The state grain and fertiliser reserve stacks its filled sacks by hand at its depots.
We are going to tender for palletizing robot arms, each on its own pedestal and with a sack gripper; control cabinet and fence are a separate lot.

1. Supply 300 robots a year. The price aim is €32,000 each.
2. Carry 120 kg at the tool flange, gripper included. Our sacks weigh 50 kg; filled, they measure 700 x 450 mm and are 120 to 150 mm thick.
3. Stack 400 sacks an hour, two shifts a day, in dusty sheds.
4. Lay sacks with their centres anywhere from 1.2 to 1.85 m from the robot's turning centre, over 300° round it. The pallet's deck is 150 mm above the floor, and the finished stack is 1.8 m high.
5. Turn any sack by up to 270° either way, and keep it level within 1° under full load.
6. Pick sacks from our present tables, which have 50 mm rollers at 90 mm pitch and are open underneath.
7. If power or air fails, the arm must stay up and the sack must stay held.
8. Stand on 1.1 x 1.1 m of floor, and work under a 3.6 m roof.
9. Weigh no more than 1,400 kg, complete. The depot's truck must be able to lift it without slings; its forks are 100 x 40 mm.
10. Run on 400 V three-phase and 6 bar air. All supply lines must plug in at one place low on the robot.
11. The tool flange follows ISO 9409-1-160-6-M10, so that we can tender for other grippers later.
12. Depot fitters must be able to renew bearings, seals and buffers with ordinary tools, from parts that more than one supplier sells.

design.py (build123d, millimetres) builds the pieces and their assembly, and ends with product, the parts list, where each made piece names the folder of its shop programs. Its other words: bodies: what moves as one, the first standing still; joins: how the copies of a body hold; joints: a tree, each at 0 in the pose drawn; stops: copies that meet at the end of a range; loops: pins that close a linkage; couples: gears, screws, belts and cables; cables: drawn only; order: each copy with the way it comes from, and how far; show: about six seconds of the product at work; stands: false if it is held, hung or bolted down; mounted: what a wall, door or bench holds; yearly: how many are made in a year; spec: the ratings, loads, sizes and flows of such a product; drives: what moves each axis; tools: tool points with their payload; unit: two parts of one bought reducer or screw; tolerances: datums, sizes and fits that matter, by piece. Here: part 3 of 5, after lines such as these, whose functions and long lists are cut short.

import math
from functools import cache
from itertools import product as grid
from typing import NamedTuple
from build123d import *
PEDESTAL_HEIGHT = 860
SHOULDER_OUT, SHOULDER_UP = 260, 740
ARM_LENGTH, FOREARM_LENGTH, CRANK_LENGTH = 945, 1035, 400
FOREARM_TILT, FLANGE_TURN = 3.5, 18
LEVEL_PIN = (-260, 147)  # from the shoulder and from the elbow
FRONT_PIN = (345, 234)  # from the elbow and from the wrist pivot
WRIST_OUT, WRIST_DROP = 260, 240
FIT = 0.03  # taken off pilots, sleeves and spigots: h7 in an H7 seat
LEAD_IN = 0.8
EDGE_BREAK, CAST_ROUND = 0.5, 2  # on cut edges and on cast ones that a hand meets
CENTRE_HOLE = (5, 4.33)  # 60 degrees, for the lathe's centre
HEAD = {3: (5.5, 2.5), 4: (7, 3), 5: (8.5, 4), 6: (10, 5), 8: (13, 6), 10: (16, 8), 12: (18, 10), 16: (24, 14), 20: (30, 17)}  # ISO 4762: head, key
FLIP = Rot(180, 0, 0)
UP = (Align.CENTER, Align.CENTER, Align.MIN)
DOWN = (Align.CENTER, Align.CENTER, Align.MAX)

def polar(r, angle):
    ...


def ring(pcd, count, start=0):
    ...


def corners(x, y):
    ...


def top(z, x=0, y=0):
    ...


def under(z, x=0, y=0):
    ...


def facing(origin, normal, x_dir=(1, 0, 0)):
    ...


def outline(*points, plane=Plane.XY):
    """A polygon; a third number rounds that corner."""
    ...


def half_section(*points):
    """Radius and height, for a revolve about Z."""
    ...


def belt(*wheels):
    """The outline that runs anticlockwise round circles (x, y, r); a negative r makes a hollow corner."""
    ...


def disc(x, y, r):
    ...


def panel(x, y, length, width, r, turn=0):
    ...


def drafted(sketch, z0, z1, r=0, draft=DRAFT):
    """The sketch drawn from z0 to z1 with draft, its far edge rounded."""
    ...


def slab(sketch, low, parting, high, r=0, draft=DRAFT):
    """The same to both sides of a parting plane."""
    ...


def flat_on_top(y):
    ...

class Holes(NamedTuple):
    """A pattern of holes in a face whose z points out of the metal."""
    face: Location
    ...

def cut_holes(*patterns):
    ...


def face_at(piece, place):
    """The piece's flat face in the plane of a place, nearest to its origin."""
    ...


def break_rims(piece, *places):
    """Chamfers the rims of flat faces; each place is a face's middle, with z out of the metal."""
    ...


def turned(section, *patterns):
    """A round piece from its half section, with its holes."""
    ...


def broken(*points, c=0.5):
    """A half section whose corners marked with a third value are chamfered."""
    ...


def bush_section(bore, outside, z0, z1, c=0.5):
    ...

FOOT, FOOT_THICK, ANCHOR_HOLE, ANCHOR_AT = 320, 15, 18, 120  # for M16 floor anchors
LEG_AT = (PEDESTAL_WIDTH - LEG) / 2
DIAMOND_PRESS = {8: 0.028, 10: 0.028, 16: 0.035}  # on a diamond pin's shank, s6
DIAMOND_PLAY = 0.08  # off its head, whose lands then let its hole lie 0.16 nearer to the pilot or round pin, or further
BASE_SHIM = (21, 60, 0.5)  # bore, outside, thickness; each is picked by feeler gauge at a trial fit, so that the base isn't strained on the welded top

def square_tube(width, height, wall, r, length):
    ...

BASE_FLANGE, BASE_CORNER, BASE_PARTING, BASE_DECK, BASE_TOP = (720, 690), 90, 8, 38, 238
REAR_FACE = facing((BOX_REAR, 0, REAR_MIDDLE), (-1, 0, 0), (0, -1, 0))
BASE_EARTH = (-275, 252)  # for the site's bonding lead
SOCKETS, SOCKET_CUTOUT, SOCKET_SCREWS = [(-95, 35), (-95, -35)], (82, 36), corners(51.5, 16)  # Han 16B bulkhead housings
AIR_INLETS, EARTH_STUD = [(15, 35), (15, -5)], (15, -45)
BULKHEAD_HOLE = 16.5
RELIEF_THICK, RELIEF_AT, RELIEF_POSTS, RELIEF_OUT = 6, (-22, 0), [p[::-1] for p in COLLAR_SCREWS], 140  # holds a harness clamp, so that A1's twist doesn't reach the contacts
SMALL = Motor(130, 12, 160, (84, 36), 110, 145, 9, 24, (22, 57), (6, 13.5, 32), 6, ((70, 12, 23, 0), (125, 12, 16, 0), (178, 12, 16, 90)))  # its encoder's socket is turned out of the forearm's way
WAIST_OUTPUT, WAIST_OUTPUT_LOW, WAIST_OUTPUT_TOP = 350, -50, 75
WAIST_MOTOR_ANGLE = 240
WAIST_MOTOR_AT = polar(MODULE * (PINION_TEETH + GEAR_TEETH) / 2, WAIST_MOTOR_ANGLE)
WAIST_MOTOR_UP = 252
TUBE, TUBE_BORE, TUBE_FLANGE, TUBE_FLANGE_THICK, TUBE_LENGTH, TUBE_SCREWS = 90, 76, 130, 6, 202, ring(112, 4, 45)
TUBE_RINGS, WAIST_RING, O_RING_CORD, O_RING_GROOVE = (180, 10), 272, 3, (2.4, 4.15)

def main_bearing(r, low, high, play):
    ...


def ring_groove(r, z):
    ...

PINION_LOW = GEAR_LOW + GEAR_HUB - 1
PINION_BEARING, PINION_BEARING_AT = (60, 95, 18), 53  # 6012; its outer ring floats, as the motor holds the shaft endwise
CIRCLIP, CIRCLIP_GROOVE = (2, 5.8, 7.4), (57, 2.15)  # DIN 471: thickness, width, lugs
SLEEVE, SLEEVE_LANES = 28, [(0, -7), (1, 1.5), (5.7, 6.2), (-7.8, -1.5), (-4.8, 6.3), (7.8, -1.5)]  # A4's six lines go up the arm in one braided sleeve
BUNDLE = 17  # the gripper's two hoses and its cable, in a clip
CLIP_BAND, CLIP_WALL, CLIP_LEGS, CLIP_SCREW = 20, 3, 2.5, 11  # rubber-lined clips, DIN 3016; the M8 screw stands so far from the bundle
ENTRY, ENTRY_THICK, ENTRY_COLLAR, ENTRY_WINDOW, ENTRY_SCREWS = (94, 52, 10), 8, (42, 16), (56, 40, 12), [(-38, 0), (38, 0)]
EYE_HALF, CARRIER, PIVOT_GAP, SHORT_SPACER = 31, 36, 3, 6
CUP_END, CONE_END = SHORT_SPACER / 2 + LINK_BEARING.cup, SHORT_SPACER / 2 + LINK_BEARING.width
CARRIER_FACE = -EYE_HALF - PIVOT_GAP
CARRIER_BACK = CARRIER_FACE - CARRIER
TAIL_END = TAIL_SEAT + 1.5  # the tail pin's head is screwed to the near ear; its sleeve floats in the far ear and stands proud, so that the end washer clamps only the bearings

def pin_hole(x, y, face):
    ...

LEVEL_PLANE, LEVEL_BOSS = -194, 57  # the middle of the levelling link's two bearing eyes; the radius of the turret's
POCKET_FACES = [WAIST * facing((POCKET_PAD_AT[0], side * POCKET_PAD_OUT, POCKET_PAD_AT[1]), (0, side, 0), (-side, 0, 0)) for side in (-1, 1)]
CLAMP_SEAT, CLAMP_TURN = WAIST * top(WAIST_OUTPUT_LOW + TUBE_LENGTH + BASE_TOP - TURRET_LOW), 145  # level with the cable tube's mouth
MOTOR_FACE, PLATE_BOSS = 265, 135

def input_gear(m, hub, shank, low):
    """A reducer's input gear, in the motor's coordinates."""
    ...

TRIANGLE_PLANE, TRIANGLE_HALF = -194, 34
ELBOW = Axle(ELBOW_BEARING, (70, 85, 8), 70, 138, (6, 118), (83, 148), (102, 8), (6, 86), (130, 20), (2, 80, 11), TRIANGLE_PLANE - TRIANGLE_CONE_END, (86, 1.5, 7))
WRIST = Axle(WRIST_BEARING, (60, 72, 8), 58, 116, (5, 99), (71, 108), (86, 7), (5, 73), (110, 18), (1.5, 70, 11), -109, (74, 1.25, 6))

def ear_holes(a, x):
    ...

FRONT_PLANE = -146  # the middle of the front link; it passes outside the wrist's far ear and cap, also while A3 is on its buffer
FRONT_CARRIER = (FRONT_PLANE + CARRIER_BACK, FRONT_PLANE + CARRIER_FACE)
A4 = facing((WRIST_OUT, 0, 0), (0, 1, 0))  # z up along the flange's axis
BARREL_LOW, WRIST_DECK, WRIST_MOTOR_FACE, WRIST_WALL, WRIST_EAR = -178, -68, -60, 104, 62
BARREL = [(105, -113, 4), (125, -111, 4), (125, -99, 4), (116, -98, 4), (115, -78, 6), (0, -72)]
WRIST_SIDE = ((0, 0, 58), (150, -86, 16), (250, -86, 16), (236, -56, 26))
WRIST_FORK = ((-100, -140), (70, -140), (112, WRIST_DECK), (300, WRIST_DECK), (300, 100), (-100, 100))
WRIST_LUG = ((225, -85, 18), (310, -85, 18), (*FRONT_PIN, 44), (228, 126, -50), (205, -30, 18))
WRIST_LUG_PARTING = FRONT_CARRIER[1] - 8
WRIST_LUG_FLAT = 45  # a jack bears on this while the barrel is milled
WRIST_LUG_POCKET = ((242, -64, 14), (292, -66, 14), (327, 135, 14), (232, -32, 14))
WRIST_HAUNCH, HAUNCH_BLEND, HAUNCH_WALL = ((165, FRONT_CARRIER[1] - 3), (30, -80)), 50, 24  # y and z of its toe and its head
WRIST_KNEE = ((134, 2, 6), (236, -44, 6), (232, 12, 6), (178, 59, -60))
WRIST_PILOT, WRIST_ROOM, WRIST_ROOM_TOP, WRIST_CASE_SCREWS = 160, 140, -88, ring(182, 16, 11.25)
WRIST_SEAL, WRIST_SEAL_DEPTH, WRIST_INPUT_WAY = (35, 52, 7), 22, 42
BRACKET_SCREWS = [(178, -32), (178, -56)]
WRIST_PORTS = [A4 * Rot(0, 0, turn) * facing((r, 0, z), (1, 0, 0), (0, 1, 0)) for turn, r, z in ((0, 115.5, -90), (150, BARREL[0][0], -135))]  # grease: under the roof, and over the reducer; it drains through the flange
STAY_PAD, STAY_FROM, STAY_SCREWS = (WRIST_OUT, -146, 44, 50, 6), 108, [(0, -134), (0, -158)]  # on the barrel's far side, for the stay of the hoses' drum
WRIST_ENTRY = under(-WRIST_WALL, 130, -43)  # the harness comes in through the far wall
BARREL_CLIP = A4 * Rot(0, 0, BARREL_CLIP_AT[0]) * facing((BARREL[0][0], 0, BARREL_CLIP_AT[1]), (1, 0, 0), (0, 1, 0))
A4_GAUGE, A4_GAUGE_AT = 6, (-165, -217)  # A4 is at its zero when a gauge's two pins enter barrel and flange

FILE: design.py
WRIST_HOLES = {
    "ears": ear_holes(WRIST, 0) + [Holes(under(-WRIST.ear[1]), WRIST.cap_ring, 4, 12, "tap"), Holes(top(WRIST_WALL), BRACKET_SCREWS, 6, 12, "tap")],
    "lug": [pin_hole(*FRONT_PIN, FRONT_CARRIER[1])],
    "grease": [Holes(port * top(3), [(0, 0)], 12, 17, "tap", fine=1.5) for port in WRIST_PORTS],
    "grease ways": [Holes(port, [(0, 0)], 8, 50) for port in WRIST_PORTS],
    "harness": [Holes(WRIST_ENTRY, ENTRY_SCREWS, 6, 14, "tap"), Holes(BARREL_CLIP, [(0, -BUNDLE / 2 - CLIP_SCREW)], 8, 14, "tap"), Holes(under(-STAY_FROM, WRIST_OUT), [(x, -y) for x, y in STAY_SCREWS], 6, 13, "tap")],
    "zero": [Holes(A4 * facing((BARREL[0][0], 0, A4_GAUGE_AT[0]), (1, 0, 0), (0, 1, 0)), [(0, 0)], A4_GAUGE, 8, "ream")],
    "reducer": [Holes(A4 * under(BARREL_LOW), [(0, 0)], WRIST_PILOT, 26, "bore"), Holes(A4 * under(BARREL_LOW), WRIST_CASE_SCREWS, 8, 18, "tap")],
    "motor": [Holes(A4 * top(WRIST_MOTOR_FACE), [(0, 0)], SMALL.pilot, 5, "bore"), Holes(A4 * top(WRIST_MOTOR_FACE - 5), [(0, 0)], WRIST_SEAL[1], WRIST_SEAL_DEPTH - 5, "bore"),
              Holes(A4 * top(WRIST_MOTOR_FACE), ring(SMALL.pcd, 4, 45), 8, 16, "tap")]}
WRIST_RIMS = {"near ear": top(WRIST.ear[1]), "far ear": under(-WRIST.ear[1]), "lug": top(FRONT_CARRIER[1], *FRONT_PIN), "lug's back": under(FRONT_CARRIER[0], *FRONT_PIN), "barrel": A4 * under(BARREL_LOW)}


def haunched(block, depth, r):
    """The block, cut back to so deep under the lug's near face, with that edge rounded."""
    toe, head = WRIST_HAUNCH
    side = top(-depth) * outline((400, toe[1]), (*toe, HAUNCH_BLEND), (*head, HAUNCH_BLEND), (-200, head[1]), (-200, 0), (400, 0), plane=Plane.YZ)
    with BuildPart() as wedge:
        add(block)
        extrude(side, 500, both=True, mode=Mode.SUBTRACT)
        fillet(wedge.edges(Select.LAST).filter_by(Axis.X, reverse=True).filter_by(lambda e: side.distance_to((0, (e @ 0.5).Y, (e @ 0.5).Z)) < 0.01), r)
    return wedge.part


@cache
def lug_pocket():
    return haunched(drafted(belt(*WRIST_LUG_POCKET), FRONT_CARRIER[0], -WRIST.ear[0]), HAUNCH_WALL, 6)


@cache
def wrist_skin(stock=0):
    with BuildPart() as skin:
        add(slab(belt(*WRIST_SIDE), -WRIST_WALL, 0, WRIST_WALL, 5, 1))
        add(slab(disc(0, 0, WRIST_EAR + 2), -WRIST.ear[1] - stock, 0, WRIST.ear[1] + stock, 0, 1))
        fork = outline(*WRIST_FORK)
        extrude(fork, WRIST.ear[0], both=True, mode=Mode.SUBTRACT)
        for side in (top(WRIST.ear[0]), top(-WRIST.ear[0])):
            fillet(face_at(skin.part, side).edges().filter_by(lambda e: (side * fork.wire()).distance_to(e @ 0.5) > 1), CAST_ROUND)
        revolve(A4 * half_section((0, BARREL_LOW - stock), (BARREL[0][0], BARREL_LOW - stock), *BARREL), Axis(A4.position, (0, 1, 0)))
        extrude(A4 * top(WRIST_MOTOR_FACE + stock) * panel(0, 0, SMALL.frame + 2, SMALL.frame + 2, 14), -20 - stock)
        add(drafted(panel(*STAY_PAD), 10 - STAY_FROM, -STAY_FROM, 0, 3))
        add(haunched(slab(belt(*WRIST_LUG), FRONT_CARRIER[0] + 3, WRIST_LUG_PARTING, -WRIST.ear[0], 4, 1), 0, CAST_ROUND))
        add(drafted(belt(*WRIST_KNEE), WRIST_HAUNCH[1][1], -WRIST_WALL, 0, 1))
        add(lug_pocket(), mode=Mode.SUBTRACT)
        add(drafted(disc(*FRONT_PIN, 47), FRONT_CARRIER[1] + stock, FRONT_CARRIER[0] - stock))
        flat_on_top(FRONT_PIN[1] + WRIST_LUG_FLAT)
        extrude(WRIST_ENTRY * panel(0, 0, *ENTRY_WINDOW), WRIST.ear[0] - WRIST_WALL - 0.5, taper=2, mode=Mode.SUBTRACT)
        with Locations(A4 * top(WRIST_ROOM_TOP)):
            Cylinder(WRIST_ROOM / 2, 100, align=DOWN, mode=Mode.SUBTRACT)
            Cylinder(WRIST_INPUT_WAY / 2, 50, align=UP, mode=Mode.SUBTRACT)
    return skin.part


def make_wrist_housing():
    with BuildPart() as housing:
        add(wrist_skin())
        break_rims(housing, *WRIST_RIMS.values())
        cut_holes(*sum(WRIST_HOLES.values(), []))
    return housing.part


# The flange's drive; z = 0 on the barrel's lower face.
WRIST_CASE, WRIST_CASE_LOW, WRIST_CASE_SEAT, WRIST_OUTPUT, WRIST_OUTPUT_FACE, WRIST_OUTPUT_PILOT = 208, -27, -16, 136, -30, 40
WRIST_OUTPUT_SCREWS, WRIST_INPUT_SHANK, WRIST_INPUT_LOW, WRIST_REDUCTION = ring(72, 6), 22, 7, 81
WRIST_OUTPUT_HOLES = Holes(under(WRIST_OUTPUT_FACE), WRIST_OUTPUT_SCREWS, 10, 20, "tap")
# Grease passes down the two crankshafts' bores to the room of the discs, and leaves by a plug in the middle of the flange, inside the adapter's bore.
WRIST_DISCS, WRIST_CRANKS, WRIST_DRAIN, WRIST_RING = (110, 0, 16), Holes(top(24), ring(76, 2), 20, 9, through=True), 10, 47
WRIST_DOWEL, WRIST_DOWEL_AT, FLANGE_DOWEL, FLANGE_DOWELS_IN = (8, 20), [(-56, 0)], (10, 20), 10  # a diamond pin beside each of the flange's pilots
TOOL_FACE = -WRIST_DROP - BARREL_LOW
FLANGE, TOOL_PILOT, TOOL_PILOT_DEPTH, TOOL_SCREWS, TOOL_DOWEL = 200, 100, 8, ring(160, 6, 30), [(80, 0)]  # ISO 9409-1-160-6-M10
FLANGE_SECTION = broken((0, TOOL_FACE + TOOL_PILOT_DEPTH), (TOOL_PILOT / 2, TOOL_FACE + TOOL_PILOT_DEPTH), (TOOL_PILOT / 2, TOOL_FACE, LEAD_IN), ((FLANGE - FIT) / 2, TOOL_FACE, 1), ((FLANGE - FIT) / 2, WRIST_OUTPUT_FACE, 1),
                        (WRIST_OUTPUT_PILOT / 2, WRIST_OUTPUT_FACE, LEAD_IN), (WRIST_OUTPUT_PILOT / 2, WRIST_OUTPUT_FACE - 5), (0, WRIST_OUTPUT_FACE - 5))
FLANGE_HOLES = [Holes(under(TOOL_FACE + TOOL_PILOT_DEPTH), WRIST_OUTPUT_SCREWS, 11, WRIST_OUTPUT_FACE - TOOL_FACE - TOOL_PILOT_DEPTH, through=True, sink=(18, 11)),
                Holes(under(TOOL_FACE), TOOL_SCREWS, 10, 20, "tap"), Holes(under(TOOL_FACE), TOOL_DOWEL, 10, 12, "ream"),
                Holes(top(WRIST_OUTPUT_FACE), WRIST_DOWEL_AT, WRIST_DOWEL[0], FLANGE_DOWELS_IN, "ream"),
                Holes(facing((FLANGE / 2, 0, A4_GAUGE_AT[1] - BARREL_LOW), (1, 0, 0), (0, 1, 0)), [(0, 0)], A4_GAUGE, 8, "ream"),
                Holes(under(TOOL_FACE + TOOL_PILOT_DEPTH), [(0, 0)], 12, WRIST_OUTPUT_FACE - 5 - TOOL_FACE - TOOL_PILOT_DEPTH, "tap", True, fine=1.5)]


def make_wrist_reducer_case():
    spigot = (WRIST_PILOT - FIT) / 2
    with BuildPart() as case:
        revolve(half_section(*broken((WRIST_CASE / 2, WRIST_CASE_LOW, 1), (WRIST_CASE / 2, 0, 1), (spigot, 0), *ring_groove(spigot, 8), (spigot, 24, 1), *main_bearing(WRIST_OUTPUT / 2, WRIST_CASE_LOW, 24, 0.05)[::-1])), Axis.Z)
        with Locations(top(-2)), PolarLocations(WRIST_CASE / 2, 16):
            Box(16, 18, 10, align=DOWN, mode=Mode.SUBTRACT)  # notches in the rim
        cut_holes(Holes(under(WRIST_CASE_LOW), WRIST_CASE_SCREWS, 9, -WRIST_CASE_LOW, through=True, sink=(14, WRIST_CASE_SEAT - WRIST_CASE_LOW)))
    return case.part


def make_wrist_reducer_output():
    pilot, way, drain, (discs, floor, roof) = (WRIST_OUTPUT_PILOT - FIT) / 2, WRIST_INPUT_SHANK / 2 + 0.5, WRIST_DRAIN / 2, WRIST_DISCS
    groove = [(r, 2 * WRIST_OUTPUT_FACE - z) for z, r in ring_groove(WRIST_OUTPUT_FACE, (WRIST_RING + O_RING_CORD) / 2)]
    return turned(broken((drain, WRIST_OUTPUT_FACE - 4), (pilot, WRIST_OUTPUT_FACE - 4, 1), (pilot, WRIST_OUTPUT_FACE), *groove, (WRIST_OUTPUT / 2, WRIST_OUTPUT_FACE, 1), *main_bearing(WRIST_OUTPUT / 2, WRIST_CASE_LOW, 24, 0)[1:],
                         (way, 24), (way, roof), (discs / 2, roof), (discs / 2, floor), (way, floor), (way, floor - 5), (drain, floor - 5)),
                  WRIST_OUTPUT_HOLES, WRIST_CRANKS, Holes(under(WRIST_OUTPUT_FACE), WRIST_DOWEL_AT, WRIST_DOWEL[0], WRIST_DOWEL[1] / 2 + 2, "bore"))


def make_wrist_reducer_input():
    return input_gear(SMALL, WRIST_SEAL[0], WRIST_INPUT_SHANK, WRIST_INPUT_LOW + BARREL_LOW - WRIST_MOTOR_FACE)


def make_tool_flange():
    return turned(FLANGE_SECTION, *FLANGE_HOLES)


# The hose bracket lies on the wrist's near wall, z = 0, in the wrist's x and y.
BRACKET_THICK, BRACKET_RADIUS, BRACKET_BEND_AT, BRACKET_FLANGE = 4, 4, 252, 52
BRACKET_FLAT = BRACKET_BEND_AT - BRACKET_RADIUS - BRACKET_THICK

BRACKET_PLAN = ((166, -68), (BRACKET_FLAT, -68), (BRACKET_FLAT, 85), (226, 85), (226, -12), (166, -12))
BRACKET_PORTS, BRACKET_PORT_OUT = (-42, -10, 52), 33
BRACKET_HOLES = [Holes(top(BRACKET_THICK), BRACKET_SCREWS, 6.6, BRACKET_THICK, through=True),
                 Holes(facing((BRACKET_BEND_AT, 0, BRACKET_PORT_OUT), (1, 0, 0), (0, 1, 0)), [(y, 0) for y in BRACKET_PORTS], BULKHEAD_HOLE, BRACKET_THICK, through=True)]


def make_hose_bracket():
    low, high, bend = BRACKET_PLAN[0][1], BRACKET_PLAN[2][1], BRACKET_RADIUS + BRACKET_THICK
    with BuildPart() as bracket:
        extrude(outline(*BRACKET_PLAN), BRACKET_THICK)
        extrude(outline((BRACKET_BEND_AT - bend - 2, 0), (BRACKET_BEND_AT, 0, bend), (BRACKET_BEND_AT, BRACKET_FLANGE), (BRACKET_BEND_AT - BRACKET_THICK, BRACKET_FLANGE),
                        (BRACKET_BEND_AT - BRACKET_THICK, BRACKET_THICK, BRACKET_RADIUS), (BRACKET_BEND_AT - bend - 2, BRACKET_THICK), plane=Plane.XZ.offset(-high)), high - low)
        cut_holes(*BRACKET_HOLES)
    return bracket.part


# ---------------------------------------------------------------- gripper; z = 0 on top of the beams, x along the jaws
ADAPTER_FLANGE, ADAPTER_THICK, ADAPTER_NECK, ADAPTER_LENGTH, ADAPTER_BORE, ADAPTER_SPIGOT = 190, 12, 104, 83, 46, 60
PLATE, PLATE_THICK, PLATE_SCREWS, LEAD_HOLE = (370, 400), 10, ring(80, 6, 30), (128, 120, 20)
PLATE_DOWEL, PLATE_DOWELS = (10, 24), ring(80, 2)  # a round pin and a diamond pin
BEAM, BEAM_LENGTH, BEAM_AT, BEAM_CORE = 40, 750, 165, 6.8
BEAM_SLOT = [(4.1, 20), (4.1, 15.5), (10, 15.5), (10, 13), (4.75, 7.75)]  # slot 8, half of it
BEAM_LIP = BEAM / 2 - BEAM_SLOT[1][1]
BEAM_SCREWS = list(grid((-BEAM_AT, BEAM_AT), (-170, 0, 170)))
BLOCK_HEIGHT, BLOCK_FOOT, BLOCK_BOLTS = 36.5, (140, 38, 15), [(-52.5, 0), (52.5, 0)]  # UCP205
PAD_THICK, BLOCK_WASHER, JAW_AT, JAW_SHAFT = 10, 4, 235, 25
JAW_DROP = BEAM + PAD_THICK + BLOCK_HEIGHT
SWING_AT, SWING_THICK, SWING_BORE = 203, 20, 50
TINE, TINE_WALL, TINE_CORNER, TINE_OUT, TINE_TOP, TINE_LOW, TINE_TIP, TINE_BEND, TINE_PITCH, TINES = 20, 2, 3, 39, -95, -260, -227, 30, 90, 8
RAIL_LENGTH, RAIL_HEIGHTS = (TINES - 1) * TINE_PITCH + TINE, (-105, -195)
SWING_OUTLINE = ((0, 0, 42), (4, -70, -25), (32, -202, 3), (46, -202, 3), (52, -98, -3), (66, -92, 3), (29, -32, 40))
SWING_HOLES = [Holes(top(SWING_THICK), [(0, 0)], SWING_BORE, SWING_THICK, "bore", True),
               Holes(facing((TINE_OUT + TINE / 2, 0, SWING_THICK / 2), (1, 0, 0), (0, 1, 0)), [(z, 0) for z in RAIL_HEIGHTS], 6, 12, "tap")]
LEVER_LENGTH, LEVER_ANGLE, LEVER_THICK, LEVER_HUB, JAW_KEY = 70, 15, 25, 25, (8, 7, 32)  # the cylinders' linkage
LEVER_OUTLINE = ((0, 0, LEVER_HUB), (LEVER_LENGTH, 0, 17))
KEY_DEPTH, KEY_OVER = 4, 3.3
CYLINDER_AT, CYLINDER_UP, CYLINDER_BORE, STROKE, CYLINDER_SIDE, CYLINDER_EAR, CYLINDER_BODY = 84, 10, 63, 80, 75, 32, 201  # ISO 15552
CYLINDER_CAP, ROD_THREAD, CYLINDER_FORCE = 40.5, (16, 1.5, 32), 1870
END_LOCK = (30, 18)  # its sprung pin holds the rod out, with or without air, until the opening side is fed: a shut jaw bears 140 N m by the lock and 123 more by the air
ROD_SHOULDER, JAM_NUT, ROD_END, BALL_WIDTH, BALL_WASHER = CYLINDER_EAR + CYLINDER_BODY + 37 + STROKE, 8, 64, 21, 3
CYLINDER_SPAN = ROD_SHOULDER + JAM_NUT + ROD_END
LEVER_PIN = polar(LEVER_LENGTH, 90 - LEVER_ANGLE)
LEVER_FROM = CYLINDER_AT + BALL_WIDTH / 2 + BALL_WASHER
CYLINDER_TILT = math.degrees(math.asin((LEVER_PIN[1] - CYLINDER_UP) / CYLINDER_SPAN))
CYLINDER_BACK = LEVER_PIN[0] - polar(CYLINDER_SPAN, CYLINDER_TILT)[0]
CLEVIS, CLEVIS_SLOT, CLEVIS_PIN, CLEVIS_SCREWS = (70, 40, 92), (40.2, 42), (7, CYLINDER_UP - JAW_DROP), [(-20, 0), (20, 0)]
CLEVIS_AT = (CYLINDER_AT, JAW_AT + CYLINDER_BACK - CLEVIS_PIN[0])
VALVE_AT, VALVE_SCREWS = (0, -188), [(-11, 13), (11, 13)]  # their outlets point away from the fence
# The gripper's three lines lie one over the other, like a clock spring: round a drum that the wrist holds still, back in a bend of 33 mm radius, and along a fence on the plate.
# The plate is their floor. In 300 degrees each way the bend rolls 202 degrees on the drum and 98 in the fence, so that neither leg runs out
GRIPPER_DROP, LINE = WRIST_DROP + ADAPTER_LENGTH + PLATE_THICK, 8
DRUM, DRUM_WALL, DRUM_SPAN, DRUM_LINES_AT = 120, 5, (12, 62), 25
DRUM_CLIP_TURN, DRUM_CLIP, DRUM_CLIP_SCREW = 245, (10, 1), 19  # its band: width, thickness; its screw stands so far over the middle line
DRUM_CLIP_AT = Rot(0, 0, DRUM_CLIP_TURN) * facing((DRUM / 2, 0, DRUM_LINES_AT), (1, 0, 0), (0, 1, 0))
DRUM_HOLES = [Holes(DRUM_CLIP_AT, [(0, DRUM_CLIP_SCREW)], 4, DRUM_WALL + 1, "tap", True)]
STAY_WIDTH, STAY_THICK, STAY_RADIUS, STAY_SHELF, STAY_HEIGHT, STAY_CLIP_UP = 40, 5, 10, 41, 169, 21
STAY_FACE = facing((STAY_FROM + STAY_THICK, 0, 0), (1, 0, 0), (0, 1, 0))
STAY_HOLES = [Holes(STAY_FACE, [(x, y + GRIPPER_DROP - STAY_SHELF) for x, y in STAY_SCREWS], 6.6, STAY_THICK, through=True),
              Holes(STAY_FACE, [(0, STAY_CLIP_UP + BUNDLE / 2 + CLIP_SCREW)], 8, STAY_THICK, "tap", True)]
FENCE_RADIUS, FENCE, FENCE_FROM, FENCE_SWEEP = 139, (8, 30), -15, 270  # its bar: thickness, height
FENCE_SCREWS = ring(2 * FENCE_RADIUS, 6)[:5]
FENCE_HOLES = [Holes(under(0), [(x, -y) for x, y in FENCE_SCREWS], 4, 12, "tap")]
PLATE_CLIP = Rot(0, 0, FENCE_FROM) * top(PLATE_THICK, FENCE_RADIUS - (FENCE[0] + LINE) / 2, -42) * Rot(0, 0, -90)
DISTRIBUTOR, DISTRIBUTOR_AT, DISTRIBUTOR_SCREWS, DISTRIBUTOR_PORTS = (30, 114, 22), (168, 85), [(0, -50), (0, 50)], list(grid((-7.5, 7.5), (-33, -11, 11, 33)))
# Two guided cylinders press a plate on the sack
PRESS_AT, PRESS_BODY, PRESS_FOOT, PRESS_BORE, PRESS_STROKE, PRESS_FORCE = (0, 105), (42, 93, 138), (38, 91, 10), 25, 100, 295
PRESS_RODS, PRESS_SCREWS = ((0, 12), (-32, 16), (32, 16)), corners(13, 19)  # each rod: place, diameter
PRESS_DROP = PRESS_BODY[2] + 6 + PRESS_FOOT[2]
PRESS, PRESS_THICK, PRESS_LIP = (420, 320), 2, 20
PRESS_BREAK = 0.3  # on its cut edges, so that they don't slit a sack; left out of the model
ADAPTER_SECTION = broken((ADAPTER_BORE / 2, 6, 1), (ADAPTER_BORE / 2, -ADAPTER_LENGTH - 6, 1), ((ADAPTER_SPIGOT - 0.3) / 2, -ADAPTER_LENGTH - 6, 1), ((ADAPTER_SPIGOT - 0.3) / 2, -ADAPTER_LENGTH),
                         (ADAPTER_NECK / 2, -ADAPTER_LENGTH, 1), (ADAPTER_NECK / 2, -ADAPTER_THICK, 4), (ADAPTER_FLANGE / 2, -ADAPTER_THICK, 1), (ADAPTER_FLANGE / 2, 0, 1),
                         ((TOOL_PILOT - FIT) / 2, 0), ((TOOL_PILOT - FIT) / 2, 6, 1))
ADAPTER_HOLES = [Holes(under(-ADAPTER_THICK), TOOL_SCREWS, 11, ADAPTER_THICK, through=True), Holes(under(-ADAPTER_THICK), TOOL_DOWEL, 10, ADAPTER_THICK, "ream", True),
                 Holes(under(-ADAPTER_LENGTH), PLATE_SCREWS, 10, 26, "tap"), Holes(under(-ADAPTER_LENGTH), PLATE_DOWELS, PLATE_DOWEL[0], PLATE_DOWEL[1] - PLATE_THICK, "ream")]


def both_ways(centre, spots):
    """A pattern about a centre, and its twin half a turn round the flange's axis."""
    return [(way * (centre[0] + x), way * (centre[1] + y)) for way in (1, -1) for x, y in spots]


PLATE_HOLES = [Holes(top(PLATE_THICK), BEAM_SCREWS, 9, PLATE_THICK, through=True), Holes(top(PLATE_THICK), PLATE_SCREWS, 11, PLATE_THICK, through=True),
               Holes(top(PLATE_THICK), both_ways(CLEVIS_AT, CLEVIS_SCREWS), 11, PLATE_THICK, through=True, sink=(22.4,)), Holes(top(PLATE_THICK), PLATE_DOWELS, PLATE_DOWEL[0], PLATE_THICK, "ream", True),
               Holes(top(PLATE_THICK), both_ways(PRESS_AT, PRESS_SCREWS), 6.6, PLATE_THICK, through=True, sink=(13.4,)),
               Holes(top(PLATE_THICK), both_ways(VALVE_AT, VALVE_SCREWS) + both_ways(DISTRIBUTOR_AT, DISTRIBUTOR_SCREWS)[:2], 4, PLATE_THICK, "tap", True),
               Holes(PLATE_CLIP, [(0, -BUNDLE / 2 - CLIP_SCREW)], 8, PLATE_THICK, "tap", True), Holes(under(0), FENCE_HOLES[0].spots, 4.5, PLATE_THICK, through=True, sink=(9,))]
PRESS_HOLES = Holes(top(PRESS_THICK), both_ways(PRESS_AT, PRESS_SCREWS), 6.6, PRESS_THICK, through=True)
LEVER_HOLES = [Holes(top(LEVER_THICK), [(0, 0)], JAW_SHAFT, LEVER_THICK, "ream", True), Holes(top(LEVER_THICK), [(LEVER_LENGTH, 0)], 16, LEVER_THICK, "tap", True),
               Holes(facing((-LEVER_HUB, 0, LEVER_THICK / 2), (-1, 0, 0), (0, 1, 0)), [(0, 0)], 6, LEVER_HUB - JAW_SHAFT / 2 + 1, "tap", True)]
CLEVIS_HOLES = [Holes(top(0), CLEVIS_SCREWS, 10, 24, "tap"), Holes(facing((CLEVIS[0] / 2, *CLEVIS_PIN), (1, 0, 0), (0, 1, 0)), [(0, 0)], 16, CLEVIS[0], "ream", True)]
RAIL_HOLES = [Holes(facing((way * TINE / 2, 0, RAIL_LENGTH / 2), (way, 0, 0), (0, 0, 1)), [(-SWING_AT, 0), (SWING_AT, 0)], d, TINE_WALL, through=True)
              for way, d in ((-1, 6.6), (1, 11))]  # the screw's head passes the outer wall and clamps the inner one
JAW_SHAFT_END = SWING_AT + SWING_THICK / 2
JAW_SHAFT_SECTION = broken((0, -JAW_SHAFT_END), ((JAW_SHAFT - 0.02) / 2, -JAW_SHAFT_END, 1), ((JAW_SHAFT - 0.02) / 2, JAW_SHAFT_END, 1), (CENTRE_HOLE[0] / 2, JAW_SHAFT_END), (0, JAW_SHAFT_END - CENTRE_HOLE[1]))
KEY_SEAT = facing((JAW_SHAFT / 2 - KEY_DEPTH, 0, LEVER_FROM + LEVER_THICK / 2), (1, 0, 0), (0, 0, 1))


def make_gripper_adapter():
    return turned(ADAPTER_SECTION, *ADAPTER_HOLES)


def make_gripper_plate():
    with BuildPart() as plate:
        with BuildSketch():
            RectangleRounded(*PLATE, 10)
            Circle(ADAPTER_SPIGOT / 2, mode=Mode.SUBTRACT)
            with Locations(LEAD_HOLE[:2]):
                Circle(LEAD_HOLE[2] / 2, mode=Mode.SUBTRACT)
        extrude(amount=PLATE_THICK)
        break_rims(plate, top(PLATE_THICK), under(0))
        cut_holes(*PLATE_HOLES)
    return plate.part


def make_hose_drum():
    return turned([(r, z) for r, heights in ((DRUM / 2 - DRUM_WALL, DRUM_SPAN[::-1]), (DRUM / 2, DRUM_SPAN)) for z in heights], *DRUM_HOLES)


def make_drum_stay():
    """Its shelf lies on z = 0 and ends on the drum; its upright is screwed to the wrist's barrel."""
    outside = STAY_FROM + STAY_THICK
    with BuildPart() as stay:
        extrude(outline((0, 0), (outside, 0, STAY_RADIUS + STAY_THICK), (outside, STAY_HEIGHT), (STAY_FROM, STAY_HEIGHT), (STAY_FROM, STAY_THICK, STAY_RADIUS), (0, STAY_THICK), plane=Plane.XZ), STAY_WIDTH / 2, both=True)
        Cylinder(DRUM / 2, STAY_THICK, align=UP, mode=Mode.SUBTRACT)
        cut_holes(*STAY_HOLES)
    return stay.part


def make_hose_fence():
    with BuildPart() as fence:
        with BuildSketch(Plane.XZ.rotated((0, 0, FENCE_FROM))), Locations((FENCE_RADIUS, FENCE[1] / 2)):
            Rectangle(*FENCE)
        revolve(axis=Axis.Z, revolution_arc=FENCE_SWEEP)
        cut_holes(*FENCE_HOLES)
    return fence.part


def beam_outline():
    side = [(BEAM / 2, BEAM / 2 - 2), (BEAM / 2 - 2, BEAM / 2), *BEAM_SLOT, *[(-x, y) for x, y in BEAM_SLOT[::-1]]]
    return [p for turn in (lambda x, y: (x, y), lambda x, y: (-y, x), lambda x, y: (-x, -y), lambda x, y: (y, -x)) for p in (turn(*q) for q in side)]


def make_beam():
    with BuildPart() as beam:
        with BuildSketch():
            Polygon(*beam_outline(), align=None)
            Circle(BEAM_CORE / 2, mode=Mode.SUBTRACT)
        extrude(amount=BEAM_LENGTH / 2, both=True)
    return beam.part


def make_bearing_pad():
    with BuildPart() as pad:
        with BuildSketch():
            RectangleRounded(BLOCK_FOOT[0] + 10, BEAM, 4)
            with Locations(*BLOCK_BOLTS):
                Circle(9 / 2, mode=Mode.SUBTRACT)
        extrude(amount=PAD_THICK)
    return pad.part


def make_jaw_shaft():
    with BuildPart() as shaft:
        revolve(half_section(*JAW_SHAFT_SECTION), Axis.Z)
        extrude(KEY_SEAT * panel(0, 0, JAW_KEY[2], JAW_KEY[0], JAW_KEY[0] / 2), KEY_DEPTH, mode=Mode.SUBTRACT)
    return shaft.part


def make_swing_arm():
    with BuildPart() as arm:
        extrude(belt(*SWING_OUTLINE), SWING_THICK)
        cut_holes(*SWING_HOLES)
    return arm.part


def make_jaw_lever():
    with BuildPart() as lever:
        extrude(belt(*LEVER_OUTLINE), LEVER_THICK)
        cut_holes(*LEVER_HOLES)
        Box(JAW_SHAFT / 2 + KEY_OVER, JAW_KEY[0], LEVER_THICK, align=(Align.MIN, Align.CENTER, Align.MIN), mode=Mode.SUBTRACT)
    return lever.part


def make_tine_rail():
    with BuildPart() as rail:
        add(square_tube(TINE, TINE, TINE_WALL, TINE_CORNER, RAIL_LENGTH))
        cut_holes(*RAIL_HOLES)
    return rail.part


def make_tine():
    with BuildPart() as tine:
        with BuildLine(Plane.YZ):
            FilletPolyline((TINE_OUT, TINE_TOP), (TINE_OUT, TINE_LOW), (TINE_TIP, TINE_LOW), radius=TINE_BEND)
        with BuildSketch(Plane((0, TINE_OUT, TINE_TOP))):
            RectangleRounded(TINE, TINE, TINE_CORNER)
            RectangleRounded(TINE - 2 * TINE_WALL, TINE - 2 * TINE_WALL, TINE_CORNER - TINE_WALL, mode=Mode.SUBTRACT)
        sweep()
    return tine.part


def make_cylinder_clevis():
    with BuildPart() as clevis:
        Box(*CLEVIS, align=DOWN)
        with Locations(top(-CLEVIS[2])):
            Box(CLEVIS_SLOT[0], CLEVIS[1], CLEVIS_SLOT[1], align=UP, mode=Mode.SUBTRACT)
        cut_holes(*CLEVIS_HOLES)
    return clevis.part


def make_press_plate():
    half, t = PRESS[1] / 2, PRESS_THICK
    with BuildPart() as plate:
        extrude(outline((-half, PRESS_LIP), (-half, 0, 2 * t), (half, 0, 2 * t), (half, PRESS_LIP), (half - t, PRESS_LIP), (half - t, t, t), (t - half, t, t), (t - half, PRESS_LIP), plane=Plane.YZ), PRESS[0] / 2, both=True)
        cut_holes(PRESS_HOLES)
    return plate.part


# ---------------------------------------------------------------- bought parts
def hexagon(across, z0, z1, mode=Mode.ADD):
    with BuildSketch(Plane.XY.offset(z0)) as flats:
        RegularPolygon(across / 2, 6, major_radius=False)
    extrude(flats.sketch, z1 - z0, mode=mode)


def screw(d, length, head, key, socket):
    with BuildPart() as piece:
        revolve(half_section(*broken((0, -length), (d / 2, -length, min(0.12 * d, 0.6)), *head, (0, head[-1][1]))), Axis.Z)
        hexagon(key, head[-1][1] - socket, head[-1][1], Mode.SUBTRACT)
    return piece.part


@cache
def cap_screw(d, length):
    return screw(d, length, [(d / 2, 0), (HEAD[d][0] / 2, 0), (HEAD[d][0] / 2, d, 0.09 * d)], HEAD[d][1], 0.55 * d)


@cache
def flat_screw(d, length):
    return screw(d, length, [(d / 2, -0.62 * d), (1.12 * d, 0)], {4: 2.5, 5: 3, 6: 4, 10: 6}[d], 0.44 * d)


@cache
def button_screw(d, length):
    return screw(d, length, [(d / 2, 0), (0.875 * d, 0), (0.875 * d, 0.08 * d), (0.79 * d, 0.22 * d), (0.6 * d, 0.42 * d), (0.37 * d, 0.55 * d)], {4: 2.5, 6: 4, 8: 5}[d], 0.35 * d)


def shoulder_bolt():
    shank = (16 - FIT) / 2
    return screw(12, CLEVIS[0] + 18, [(6, -CLEVIS[0]), (shank, -CLEVIS[0], 0.3), (shank, 0), (12, 0), (12, 11, 1)], 8, 6)


def set_screw(d, length):
    return screw(d, length, [(d / 2, 0)], d / 2, 0.4 * length)


def washer(bore, outside, thick):
    return turned([(bore / 2, 0), (outside / 2, 0), (outside / 2, thick), (bore / 2, thick)])


def dowel(d, length):
    return turned(broken((0, 0), (d / 2, 0, 1), (d / 2, length, 1), (0, length)))


def diamond_pin(d, length, shank):
    """Its shank is a press fit; its head is relieved to two lands, at +y and -y."""
    with BuildPart() as pin:
        add(dowel(d - DIAMOND_PLAY, length))
        add(dowel(d + DIAMOND_PRESS[d], shank))
        with Locations(top(shank)), Locations(Rot(0, 0, 30), Rot(0, 0, -30)), PolarLocations(0.34 * d, 2):
            Box(d, 2 * d, length, align=(Align.MIN, Align.CENTER, Align.MIN), mode=Mode.SUBTRACT)
    return pin.part


def stop_buffer(d, height, thread, stud):
    return turned(broken((0, -stud), (thread / 2, -stud, 0.6), (thread / 2, 0), (d / 2, 0), (d / 2, height, 2), (0, height)))


def circlip():
    (thick, width, lug), r = CIRCLIP, CIRCLIP_GROOVE[0] / 2
    with BuildPart() as clip:
        with BuildSketch():
            with Locations((0, 0.2 * width)):
                Circle(r + 0.8 * width)
            Rectangle(16, r + lug - 0.9, align=(Align.CENTER, Align.MAX))
            Circle(r, mode=Mode.SUBTRACT)
            Rectangle(6, r + lug, align=(Align.CENTER, Align.MAX), mode=Mode.SUBTRACT)
            with Locations((0, -r - lug / 2)), GridLocations(11, 0, 2, 1):
                Circle(1.25, mode=Mode.SUBTRACT)
        extrude(amount=thick)
    return clip.part


def ball_race(play):
    r, width = sum(PINION_BEARING[:2]) / 4, PINION_BEARING[2]
    return [(r + play, 0), (r + play, width / 4 - play), (r + 5 + play, width / 4 - play), (r + 5 + play, 0.75 * width + play), (r + play, 0.75 * width + play), (r + play, width)]


def ball_bearing_inner():
    return turned(broken((PINION_BEARING[0] / 2, 0, 1), *ball_race(0), (PINION_BEARING[0] / 2, PINION_BEARING[2], 1)))


def ball_bearing_outer():
    return turned(broken((PINION_BEARING[1] / 2, 0, 1), (PINION_BEARING[1] / 2, PINION_BEARING[2], 1), *ball_race(0.04)[::-1]))


def nut(d, across, height):
    with BuildPart() as piece:
        hexagon(across, 0, height)
        Hole(d / 2)
    return piece.part


def nylon_nut():
    with BuildPart() as piece:
        hexagon(18, 0, 10.8)
        revolve(half_section((0, 10.8), (8.45, 10.8), (8.45, 13.2), (7.2, 14.4), (0, 14.4)), Axis.Z)
        Hole(6)
    return piece.part


def slotted_nut(a):
    with BuildPart() as piece:
        revolve(half_section(*bush_section(a.bearing.d, a.nut[1], 0, a.nut[2], 1)), Axis.Z)
        with PolarLocations(a.nut[1] / 2, 4):
            Box(6, 7, a.nut[2], align=UP, mode=Mode.SUBTRACT)
    return piece.part


def tab_washer(a):
    """Its inner tab lies in the shaft's slot; one outer tab is bent into a slot of the nut."""
    (outside, thick, tab), root = a.lock, a.nut[1] / 2 - 2.8
    with BuildPart() as piece:
        with BuildSketch():
            Circle(root + thick)
            with PolarLocations(outside / 2, 16, 360 / 17, 360 * 16 / 17):
                Rectangle(8, 5, align=(Align.MAX, Align.CENTER))
            Circle(a.bearing.d / 2 + 0.1, mode=Mode.SUBTRACT)
            with Locations((a.bearing.d / 2, 0)):
                Rectangle(5, tab)
        extrude(amount=thick)
        with Locations((root, 0)):
            Box(thick, 6, thick + 4, align=(Align.MIN, Align.CENTER, Align.MIN))
    return piece.part


def standoff(d, across, length, stud=0):
    with BuildPart() as piece:
        hexagon(across, 0, length)
        with Locations(top(length), *[FLIP] * (not stud)):
            Cylinder(d / 2, 2 * d, align=DOWN, mode=Mode.SUBTRACT)
        if stud:
            Cylinder(d / 2, stud, align=DOWN)
    return piece.part


def raceway(b, z):
    return b.outside / 2 - (b.outside - b.d) / 2 * (0.42 - 0.26 * z / b.cup)


def bearing_cup(b):
    return turned(broken((raceway(b, 0), 0), (b.outside / 2, 0, 1), (b.outside / 2, b.cup), (raceway(b, b.cup), b.cup)))


def bearing_cone(b):
    """The inner ring with its rollers and cage."""
    r, rib, cage = b.d / 2, (b.outside - b.d) / 2, raceway(b, b.cup) - 1.5
    return turned(broken((r, 0), (r + 0.25 * rib, 0), (r + 0.25 * rib, 1), (raceway(b, 1) - 0.04, 1), (raceway(b, b.cup) - 0.04, b.cup), (cage, b.cup), (cage, b.width - 1.5),
                         (r + 0.42 * rib, b.width - 1.5), (r + 0.42 * rib, b.width), (r, b.width, 1)))


def shaft_seal(d, outside, width):
    """The air side lies on z = 0."""
    r, room = d / 2, (outside - d) / 2
    case = [(0.93, 0), (1, 0.1), (1, 0.9), (0.93, 1), (0.72, 1), (0.72, 0.28)]
    lip = [(0.3, 0.28), (0.3, 0.56), (0.4, 0.7), (0.36, 0.9), (0.23, 0.95), (0, 0.72), (0.2, 0.28), (0.22, 0)]
    return turned([(r + a * room, b * width) for a, b in case + lip])


def o_ring(bore):
    with BuildPart() as piece:
        Torus((bore + O_RING_CORD) / 2, O_RING_CORD / 2)
    return piece.part


def grease_plug():
    return screw(12, 12, [(6, 0), (8.5, 0), (8.5, 3)], 6, 7)


def taper_plug():
    return screw(12, 10, [(6, 0)], 6, 5)


def heavy_socket():
    with BuildPart() as socket:
        extrude(panel(0, 0, 113, 43, 5), 5)
        extrude(panel(0, 0, 93, 43, 6), 29)
        Box(78, 34, 18, align=DOWN)
        with Locations(top(29)):
            Box(78, 34, 12, align=DOWN, mode=Mode.SUBTRACT)
        cut_holes(Holes(top(5), SOCKET_SCREWS, 4.5, 5, through=True))
    return socket.part


def bulkhead(body, length, bore):
    """An M16 x 1.5 panel fitting; the panel's face is z = 0."""
    with BuildPart() as piece:
        hexagon(19, 0, 5)
        Cylinder(body / 2, length, align=UP)
        Cylinder(8, 20, align=DOWN)
        Hole(bore / 2)
    return piece.part


EARTH_WASHER, LUG_PALM, LUG_BARREL, LUG_REACH, LUG_WASHER = 0.7, 1.7, 5.5, 18, 1.6
SEALING_RING = 1  # under the screws that pass from the grease into a motor's shaft


def ring_terminal():
    with BuildPart() as lug:
        extrude(belt((0, 0, 5), (LUG_REACH - 7, 0, 2)), LUG_PALM)
        with Locations(facing((LUG_REACH, 0, LUG_BARREL / 2), (1, 0, 0), (0, 1, 0))):
            Cylinder(LUG_BARREL / 2, 8, align=DOWN)
            Cylinder(2, 6, align=DOWN, mode=Mode.SUBTRACT)
        Hole(3.2)
    return lug.part


G1_8, G1_4, G3_8 = (9.728, 0.907, 6), (13.157, 1.337, 7), (16.662, 1.337, 8)  # pipe threads: diameter, pitch, length of a fitting's stud


def air_ports(face, spots, size):
    return Holes(face, spots, size[0], 10, "spot", fine=size[1])


VALVE_OUT, VALVE_IN = (facing((0, way * 17.5, 11), (0, way, 0)) for way in (-1, 1))
VALVE_PORTS = [air_ports(VALVE_OUT, [(-11.25, 0), (11.25, 0)], G1_4), air_ports(VALVE_IN, [(0, 0)], G1_4), air_ports(VALVE_IN, [(-19.5, 0), (19.5, 0)], G1_8)]
CYLINDER_PORTS = air_ports(facing((CYLINDER_SIDE / 2, 0, CYLINDER_EAR + CYLINDER_BODY / 2), (1, 0, 0), (0, 0, 1)), [(way * (CYLINDER_BODY - CYLINDER_CAP) / 2, 0) for way in (-1, 1)], G3_8)
PRESS_PORTS = air_ports(facing((PRESS_BODY[0] / 2, 0, 0), (1, 0, 0), (0, 0, 1)), [(-14, -14), (18 - PRESS_BODY[2], 14)], G1_8)
PRESS_BODY_HOLES, PRESS_FOOT_HOLES = Holes(top(0), PRESS_SCREWS, 6, 12, "tap"), Holes(under(-PRESS_DROP), PRESS_SCREWS, 6, PRESS_FOOT[2], "tap", True)
MOUTH, TEE_RUN = 21, 38  # the lengths of a fitting, and of a tee
BRANCH = facing((0, 0, 15), (1, 0, 0), (0, 0, 1))  # of an elbow or a tee


def push_in_fitting(size, across, length=MOUTH, branch=False):
    """Straight, a tee on its run, or, without a length, an elbow; their bodies swivel on the thread."""
    d, _, stud = size
    mouths = [top(length - MOUTH)] * bool(length) + [BRANCH * top(3)] * branch
    with BuildPart() as fitting:
        hexagon(across, 0, 5.5)
        revolve(half_section((0, -stud), (d / 2, -stud), (d / 2, 0), (6.4, 0), (6.4, max(length - 3, 18)), (0, max(length - 3, 18))), Axis.Z)
        add([turned([(0, 0), (6.9, 0), (6.9, MOUTH - 2.5), (6, MOUTH - 2.5), (6, MOUTH), (0, MOUTH)]).moved(place) for place in mouths])
        with Locations(top(-stud)):
            Cylinder(3, stud + max(length, 17), align=UP, mode=Mode.SUBTRACT)
        add([turned([(0, -2.5), (3, -2.5), (3, 2.5), (4, 2.5), (4, MOUTH), (0, MOUTH)]).moved(place) for place in mouths], mode=Mode.SUBTRACT)
    return fitting.part


def press_body():
    with BuildPart() as body:
        extrude(panel(0, 0, *PRESS_BODY[:2], 3), -PRESS_BODY[2])
        with Locations(top(-PRESS_BODY[2])):
            with Locations(*[(0, y) for y, _ in PRESS_RODS[1:]]):
                Cylinder(PRESS_RODS[1][1] / 2 + 0.03, PRESS_BODY[2] - 3, align=UP, mode=Mode.SUBTRACT)
            Cylinder(PRESS_RODS[0][1] / 2 + 0.03, 14, align=UP, mode=Mode.SUBTRACT)
        with Locations(top(14 - PRESS_BODY[2])):
            Cylinder(PRESS_BORE / 2, PRESS_STROKE + 10, align=UP, mode=Mode.SUBTRACT)
        cut_holes(PRESS_PORTS, PRESS_BODY_HOLES)
    return body.part


def press_rod():
    """The piston, its rod, both guide rods and their foot."""
    piston = 14 - PRESS_BODY[2] + PRESS_STROKE
    with BuildPart() as rod:
        extrude(top(-PRESS_DROP) * panel(0, 0, *PRESS_FOOT[:2], 3), PRESS_FOOT[2])
        for y, d in PRESS_RODS:
            with Locations(top(-PRESS_DROP, 0, y)):
                Cylinder(d / 2, PRESS_DROP + (-5 if y else piston), align=UP)
        with Locations(top(piston)):
            Cylinder(PRESS_BORE / 2 - 0.03, 10, align=UP)
        cut_holes(PRESS_FOOT_HOLES)
    return rod.part


def silencer():
    """Its needle throttles the exhaust, and so sets the jaw's speed."""
    d, _, stud = G1_8
    with BuildPart() as piece:
        hexagon(12, 0, 4)
        revolve(half_section((0, -stud), (d / 2, -stud), (d / 2, 0), (5.5, 0), (5.5, 13), (2, 13), (2, 19), (4, 19), (4, 23), (0, 23)), Axis.Z)
        revolve(half_section((0, -stud), (3, -stud), (3, 11), (0, 11)), Axis.Z, mode=Mode.SUBTRACT)
    return piece.part


def p_clip(d):
    """The bundle runs along x; the screw is at -y."""
    middle, screw_at = d / 2 + CLIP_WALL, d / 2 + CLIP_SCREW
    with BuildPart() as clip:
        with BuildSketch(Plane.YZ):
            with Locations((0, middle)):
                Circle(middle)
            Rectangle(screw_at + 9, CLIP_LEGS, align=(Align.MAX, Align.MIN))
            with Locations((0, middle)):
                Circle(d / 2, mode=Mode.SUBTRACT)
        extrude(amount=CLIP_BAND / 2, both=True)
        cut_holes(Holes(top(CLIP_LEGS), [(0, -screw_at)], 8.4, CLIP_LEGS, through=True))
    return clip.part


def nut_clip(d):
    """A P-clip with a weld nut on its legs."""
    with BuildPart() as clip:
        add(p_clip(d))
        add(nut(8, 13, 6.5).moved(top(CLIP_LEGS, 0, -d / 2 - CLIP_SCREW)))
    return clip.part


def drum_clip():
    """It spans three lines that run along x; its screw is at +y."""
    (band, thick), half = DRUM_CLIP, 1.5 * LINE
    with BuildPart() as clip:
        extrude(outline((DRUM_CLIP_SCREW + 5, 0), (DRUM_CLIP_SCREW + 5, thick), (half + thick, thick), (half + thick, LINE + thick, LINE / 2 + thick), (-half - thick, LINE + thick, LINE / 2 + thick), (-half - thick, 2),
                        (-half, 2), (-half, LINE, LINE / 2), (half, LINE, LINE / 2), (half, 0), plane=Plane.YZ), band / 2, both=True)
        cut_holes(Holes(top(thick), [(0, DRUM_CLIP_SCREW)], 4.8, thick, through=True))
    return clip.part


def split_gland():
    with BuildPart() as gland:
        extrude(panel(0, 0, *ENTRY), ENTRY_THICK)
        Cylinder(ENTRY_COLLAR[0] / 2, ENTRY_COLLAR[1], align=UP)
        Hole(SLEEVE / 2)
        fillet(gland.edges().filter_by(GeomType.CIRCLE).filter_by(lambda e: abs(e.radius - SLEEVE / 2) < 0.01), 3)
        cut_holes(Holes(top(ENTRY_THICK), ENTRY_SCREWS, 6.6, ENTRY_THICK, through=True))
    return gland.part


def tube_plug():
    inside = TINE - 2 * TINE_WALL
    with BuildPart() as plug:
        extrude(panel(0, 0, TINE, TINE, TINE_CORNER), 3)
        fillet(plug.edges().group_by(Axis.Z)[-1], 1.2)
        extrude(panel(0, 0, inside - 2.4, inside - 2.4, 0.5), -11)
        for k in range(4):
            extrude(top(-2.4 * (k + 1)) * panel(0, 0, inside + 0.04, inside + 0.04, TINE_CORNER - TINE_WALL), 0.9)  # ribs, as fitted
        extrude(panel(0, 0, inside - 4.8, inside - 4.8, 0.5), -11, mode=Mode.SUBTRACT)
    return plug.part


def valve():
    with BuildPart() as piece:
        Box(67, 35, 22, align=UP)
        Box(95, 28, 22, align=UP)
        with Locations((-66, 0, 1), (66, 0, 1)):
            Box(37, 29, 21, align=UP)  # coils
        cut_holes(*VALVE_PORTS, Holes(top(22), VALVE_SCREWS, 4.3, 22, through=True))
    return piece.part


def distributor():
    with BuildPart() as box:
        extrude(panel(0, 0, *DISTRIBUTOR[:2], 4), DISTRIBUTOR[2])
        with Locations(top(DISTRIBUTOR[2])), Locations(*DISTRIBUTOR_PORTS):
            Cylinder(5, 12, align=UP)
        cut_holes(Holes(top(DISTRIBUTOR[2]), DISTRIBUTOR_SCREWS, 4.3, DISTRIBUTOR[2], through=True))
    return box.part


def cylinder_body():
    """The rear eye's pin is the x axis; the rod points to +z."""
    front = CYLINDER_EAR + CYLINDER_BODY
    floor, roof = CYLINDER_EAR + CYLINDER_CAP, front - CYLINDER_CAP
    with BuildPart() as body:
        extrude(Pos(0, 0, CYLINDER_EAR) * panel(0, 0, CYLINDER_SIDE - 4, CYLINDER_SIDE - 4, 9), CYLINDER_BODY)
        for start, length in ((CYLINDER_EAR - 11, CYLINDER_CAP + 11), (roof, CYLINDER_CAP)):
            extrude(Pos(0, 0, start) * panel(0, 0, CYLINDER_SIDE, CYLINDER_SIDE, 7.5), length)
        with Locations(top(front)):
            Cylinder(22.5, 27, align=UP)
        with Locations(facing((0, -CYLINDER_SIDE / 2, front - CYLINDER_CAP / 2), (0, -1, 0))):
            Cylinder(END_LOCK[0] / 2, END_LOCK[1], align=UP)
        with BuildSketch(Plane.YZ):
            SlotCenterPoint((0, 11), (0, 0), 32)
            Circle(8.02, mode=Mode.SUBTRACT)
        extrude(amount=20, both=True)
        revolve(half_section((0, floor), (CYLINDER_BORE / 2, floor), (CYLINDER_BORE / 2, roof), (10.03, roof), (10.03, front + 27), (0, front + 27)), Axis.Z, mode=Mode.SUBTRACT)
        cut_holes(CYLINDER_PORTS)
    return body.part


def cylinder_rod():
    back, face, r = CYLINDER_EAR + CYLINDER_CAP + STROKE, CYLINDER_EAR + CYLINDER_BODY - CYLINDER_CAP, CYLINDER_BORE / 2 - 0.03
    stud, tip = ROD_THREAD[0] / 2, ROD_SHOULDER + ROD_THREAD[2]
    return turned([(0, back), (r, back), (r, face), (10, face), (10, ROD_SHOULDER), (stud, ROD_SHOULDER), (stud, tip), (0, tip)])


def reed_switch():
    with BuildPart() as switch:
        Box(6, 4, 28, align=(Align.CENTER, Align.MIN, Align.CENTER))
    return switch.part


def rod_end():
    """The ball's bore is the x axis; the shank points to -z."""
    with BuildPart() as eye:
        Cylinder(19, 15, rotation=(0, 90, 0))
        revolve(half_section((0, -ROD_END), (10.9, -ROD_END), (10.9, -28), (7, -16.5), (0, -16.5)), Axis.Z)
        hexagon(22, -ROD_END, 8 - ROD_END)
        Sphere(14.33, mode=Mode.SUBTRACT)
        with Locations(top(-ROD_END)):
            Cylinder(ROD_THREAD[0] / 2, 28, align=UP, mode=Mode.SUBTRACT)
    return eye.part


def rod_end_ball():
    with BuildPart() as ball:
        Sphere(14.29)
        Box(30, 30, BALL_WIDTH, mode=Mode.INTERSECT)
        Hole(8)
    return ball.part


def pillow_block():
    """The foot is on z = 0; the shaft lies along y."""
    with BuildPart() as block:
        extrude(panel(0, 0, *BLOCK_FOOT[:2], 8), BLOCK_FOOT[2])
        with BuildSketch(Plane.XZ):
            Trapezoid(76, BLOCK_HEIGHT, 82, align=(Align.CENTER, Align.MIN))
            with Locations((0, BLOCK_HEIGHT)):
                Circle(34.5)
        extrude(amount=13.5, both=True)
        with Locations(facing((0, 0, BLOCK_HEIGHT), (0, 1, 0))):
            Cylinder(16.9, 30, mode=Mode.SUBTRACT)
            Cylinder(21.05, 9.1, mode=Mode.SUBTRACT)
        with BuildSketch(), Locations(*BLOCK_BOLTS):
            SlotOverall(18, 13)
        extrude(amount=BLOCK_FOOT[2], mode=Mode.SUBTRACT)
    return block.part


GRUB_HOLES = [Holes(Rot(0, 0, turn) * facing((17.5, 0, -16.8), (1, 0, 0), (0, 1, 0)), [(0, 0)], 5, 6, "tap", True) for turn in (-30, -150)]


def pillow_block_ring():
    return turned([(JAW_SHAFT / 2, -20.5), (16.85, -20.5), (16.85, -4.5), (21, -4.5), (21, 4.5), (16.85, 4.5), (16.85, 14.3), (JAW_SHAFT / 2, 14.3)], *GRUB_HOLES)


def locking_bush():
    """As tightened: its screws draw two taper rings onto the shaft and into the hub."""
    with BuildPart() as bush:
        revolve(half_section(*bush_section(JAW_SHAFT - 0.06, SWING_BORE + 0.05, 0, SWING_THICK)), Axis.Z)
        with Locations(top(SWING_THICK)), PolarLocations(18.75, 8):
            Cylinder(5, 6, align=UP)
    return bush.part


def slot_nut():
    """Its shoulders bear on z = 0; the groove runs along x."""
    half = [(4.35, -6.4), (6.75, -4), (6.75, 0), (3.9, 0), (3.9, 1.2)]
    with BuildPart() as piece:
        extrude(outline(*half, *[(-y, z) for y, z in half[::-1]], plane=Plane.YZ), 11, both=True)
        Hole(4)
    return piece.part


def parallel_key():
    with BuildPart() as key:
        extrude(panel(0, 0, JAW_KEY[2], JAW_KEY[0], JAW_KEY[0] / 2), JAW_KEY[1])
    return key.part


# ---------------------------------------------------------------- places
def side_view(point, turn=0):
    """x forward, y up, z toward the near side, at a point of the arm's plane."""
    return Location(Plane.XZ) * Pos(*point) * Rot(0, 0, turn)


QUARTERS, TWO_WAYS = [Rot(0, 0, 90 * k) for k in range(4)], [Pos(), FLIP]
LEGS = [turn * top(FOOT_THICK, LEG_AT, -LEG_AT) for turn in QUARTERS]
ON_PEDESTAL = top(PEDESTAL_HEIGHT + BASE_SHIM[2])
ON_BASE = ON_PEDESTAL * top(BASE_TOP)
REAR = ON_PEDESTAL * REAR_FACE
EARTH, SITE_EARTH = REAR * under(0, *EARTH_STUD) * QUARTERS[2], ON_PEDESTAL * top(BASE_DECK, *BASE_EARTH)
IN_BASE = REAR * under(-RELIEF_OUT, *RELIEF_AT)
CLAMPS = [ON_BASE * top(WAIST_OUTPUT_LOW + TUBE_LENGTH), IN_BASE * top(RELIEF_THICK) * QUARTERS[1]]
AT_SHOULDER = ON_PEDESTAL * side_view((SHOULDER_OUT, SHOULDER_UP))

COLLARS = [CLAMPS[0] * Rot(0, 0, CLAMP_TURN), CLAMPS[1]]
AT_ELBOW = AT_SHOULDER * Pos(0, ARM_LENGTH)
AT_WRIST = AT_ELBOW * Pos(*polar(FOREARM_LENGTH, FOREARM_TILT))
ARM = AT_SHOULDER * Rot(0, 0, 90)
CRANK = AT_SHOULDER * Rot(0, 0, 180 + FOREARM_TILT) * FLIP
FOREARM = AT_ELBOW * Rot(0, 0, FOREARM_TILT)
CHEEKS, OUTPUTS = [AT_SHOULDER * way for way in TWO_WAYS], [ARM, CRANK]
WAIST_MOTOR = ON_BASE * top(WAIST_MOTOR_UP, *WAIST_MOTOR_AT)
MOTORS = [WAIST_MOTOR, CHEEKS[0] * top(MOTOR_FACE) * QUARTERS[1], CHEEKS[1] * top(MOTOR_FACE) * QUARTERS[3]]
ROTORS = [WAIST_MOTOR * Rot(0, 0, WAIST_MOTOR_ANGLE), *MOTORS[1:]]
PINION = ROTORS[0] * top(PINION_LOW - WAIST_MOTOR_UP)
POCKETS = [AT_SHOULDER * face for face in POCKET_FACES]
DRIVE = AT_SHOULDER * Pos(*polar(CRANK_LENGTH, 180 + FOREARM_TILT)) * QUARTERS[1]
LEVEL = AT_SHOULDER * top(LEVEL_PLANE + CARRIER_FACE - CARRIER / 2, *LEVEL_PIN) * QUARTERS[1]
FRONT = AT_ELBOW * top(FRONT_PLANE, *FRONT_PIN) * Rot(0, 0, FOREARM_TILT)
PIVOTS = [AT_SHOULDER * top(LEVEL_PLANE, *LEVEL_PIN), AT_ELBOW * top(LEVEL_PLANE, *LEVEL_PIN), FRONT, FRONT * Pos(FOREARM_LENGTH, 0), DRIVE * Pos(ARM_LENGTH, 0)]
TAIL, TAIL_PIN, CRANK_PIN = PIVOTS[4], FOREARM * Pos(-CRANK_LENGTH, 0), CRANK * under(0, CRANK_LENGTH)
PIN_ENDS = [pivot * end for pivot in PIVOTS[:4] for end in (top(CONE_END), under(CARRIER_BACK))] + [TAIL * under(-TAIL_END)]
ELBOW_PIN, NOSE_BOSS, HUB = ARM * Pos(ARM_LENGTH, 0), FOREARM * Pos(FOREARM_LENGTH, 0), AT_ELBOW * top(TRIANGLE_PLANE)
ELBOW_BEARINGS = [FOREARM * way * top(ELBOW.back) for way in TWO_WAYS] + [HUB * way * top(SHORT_SPACER / 2) for way in TWO_WAYS]
ELBOW_GLANDS = [FOREARM * way * top(ELBOW.boss) for way in TWO_WAYS] + [HUB * way * top(TRIANGLE_HALF) for way in TWO_WAYS]
WRIST_BEARINGS = [NOSE_BOSS * way * top(WRIST.back) for way in TWO_WAYS]
WRIST_GLANDS = [NOSE_BOSS * way * top(WRIST.boss) for way in TWO_WAYS]
WRIST_CAPS = [AT_WRIST * way * top(WRIST.ear[1]) for way in TWO_WAYS]
WRIST_MOTOR = AT_WRIST * A4 * top(WRIST_MOTOR_FACE)
BARREL_FACE = AT_WRIST * A4 * top(BARREL_LOW)
TOOL = BARREL_FACE * Rot(0, 0, FLANGE_TURN)
HOSE_BRACKET = AT_WRIST * top(WRIST_WALL)
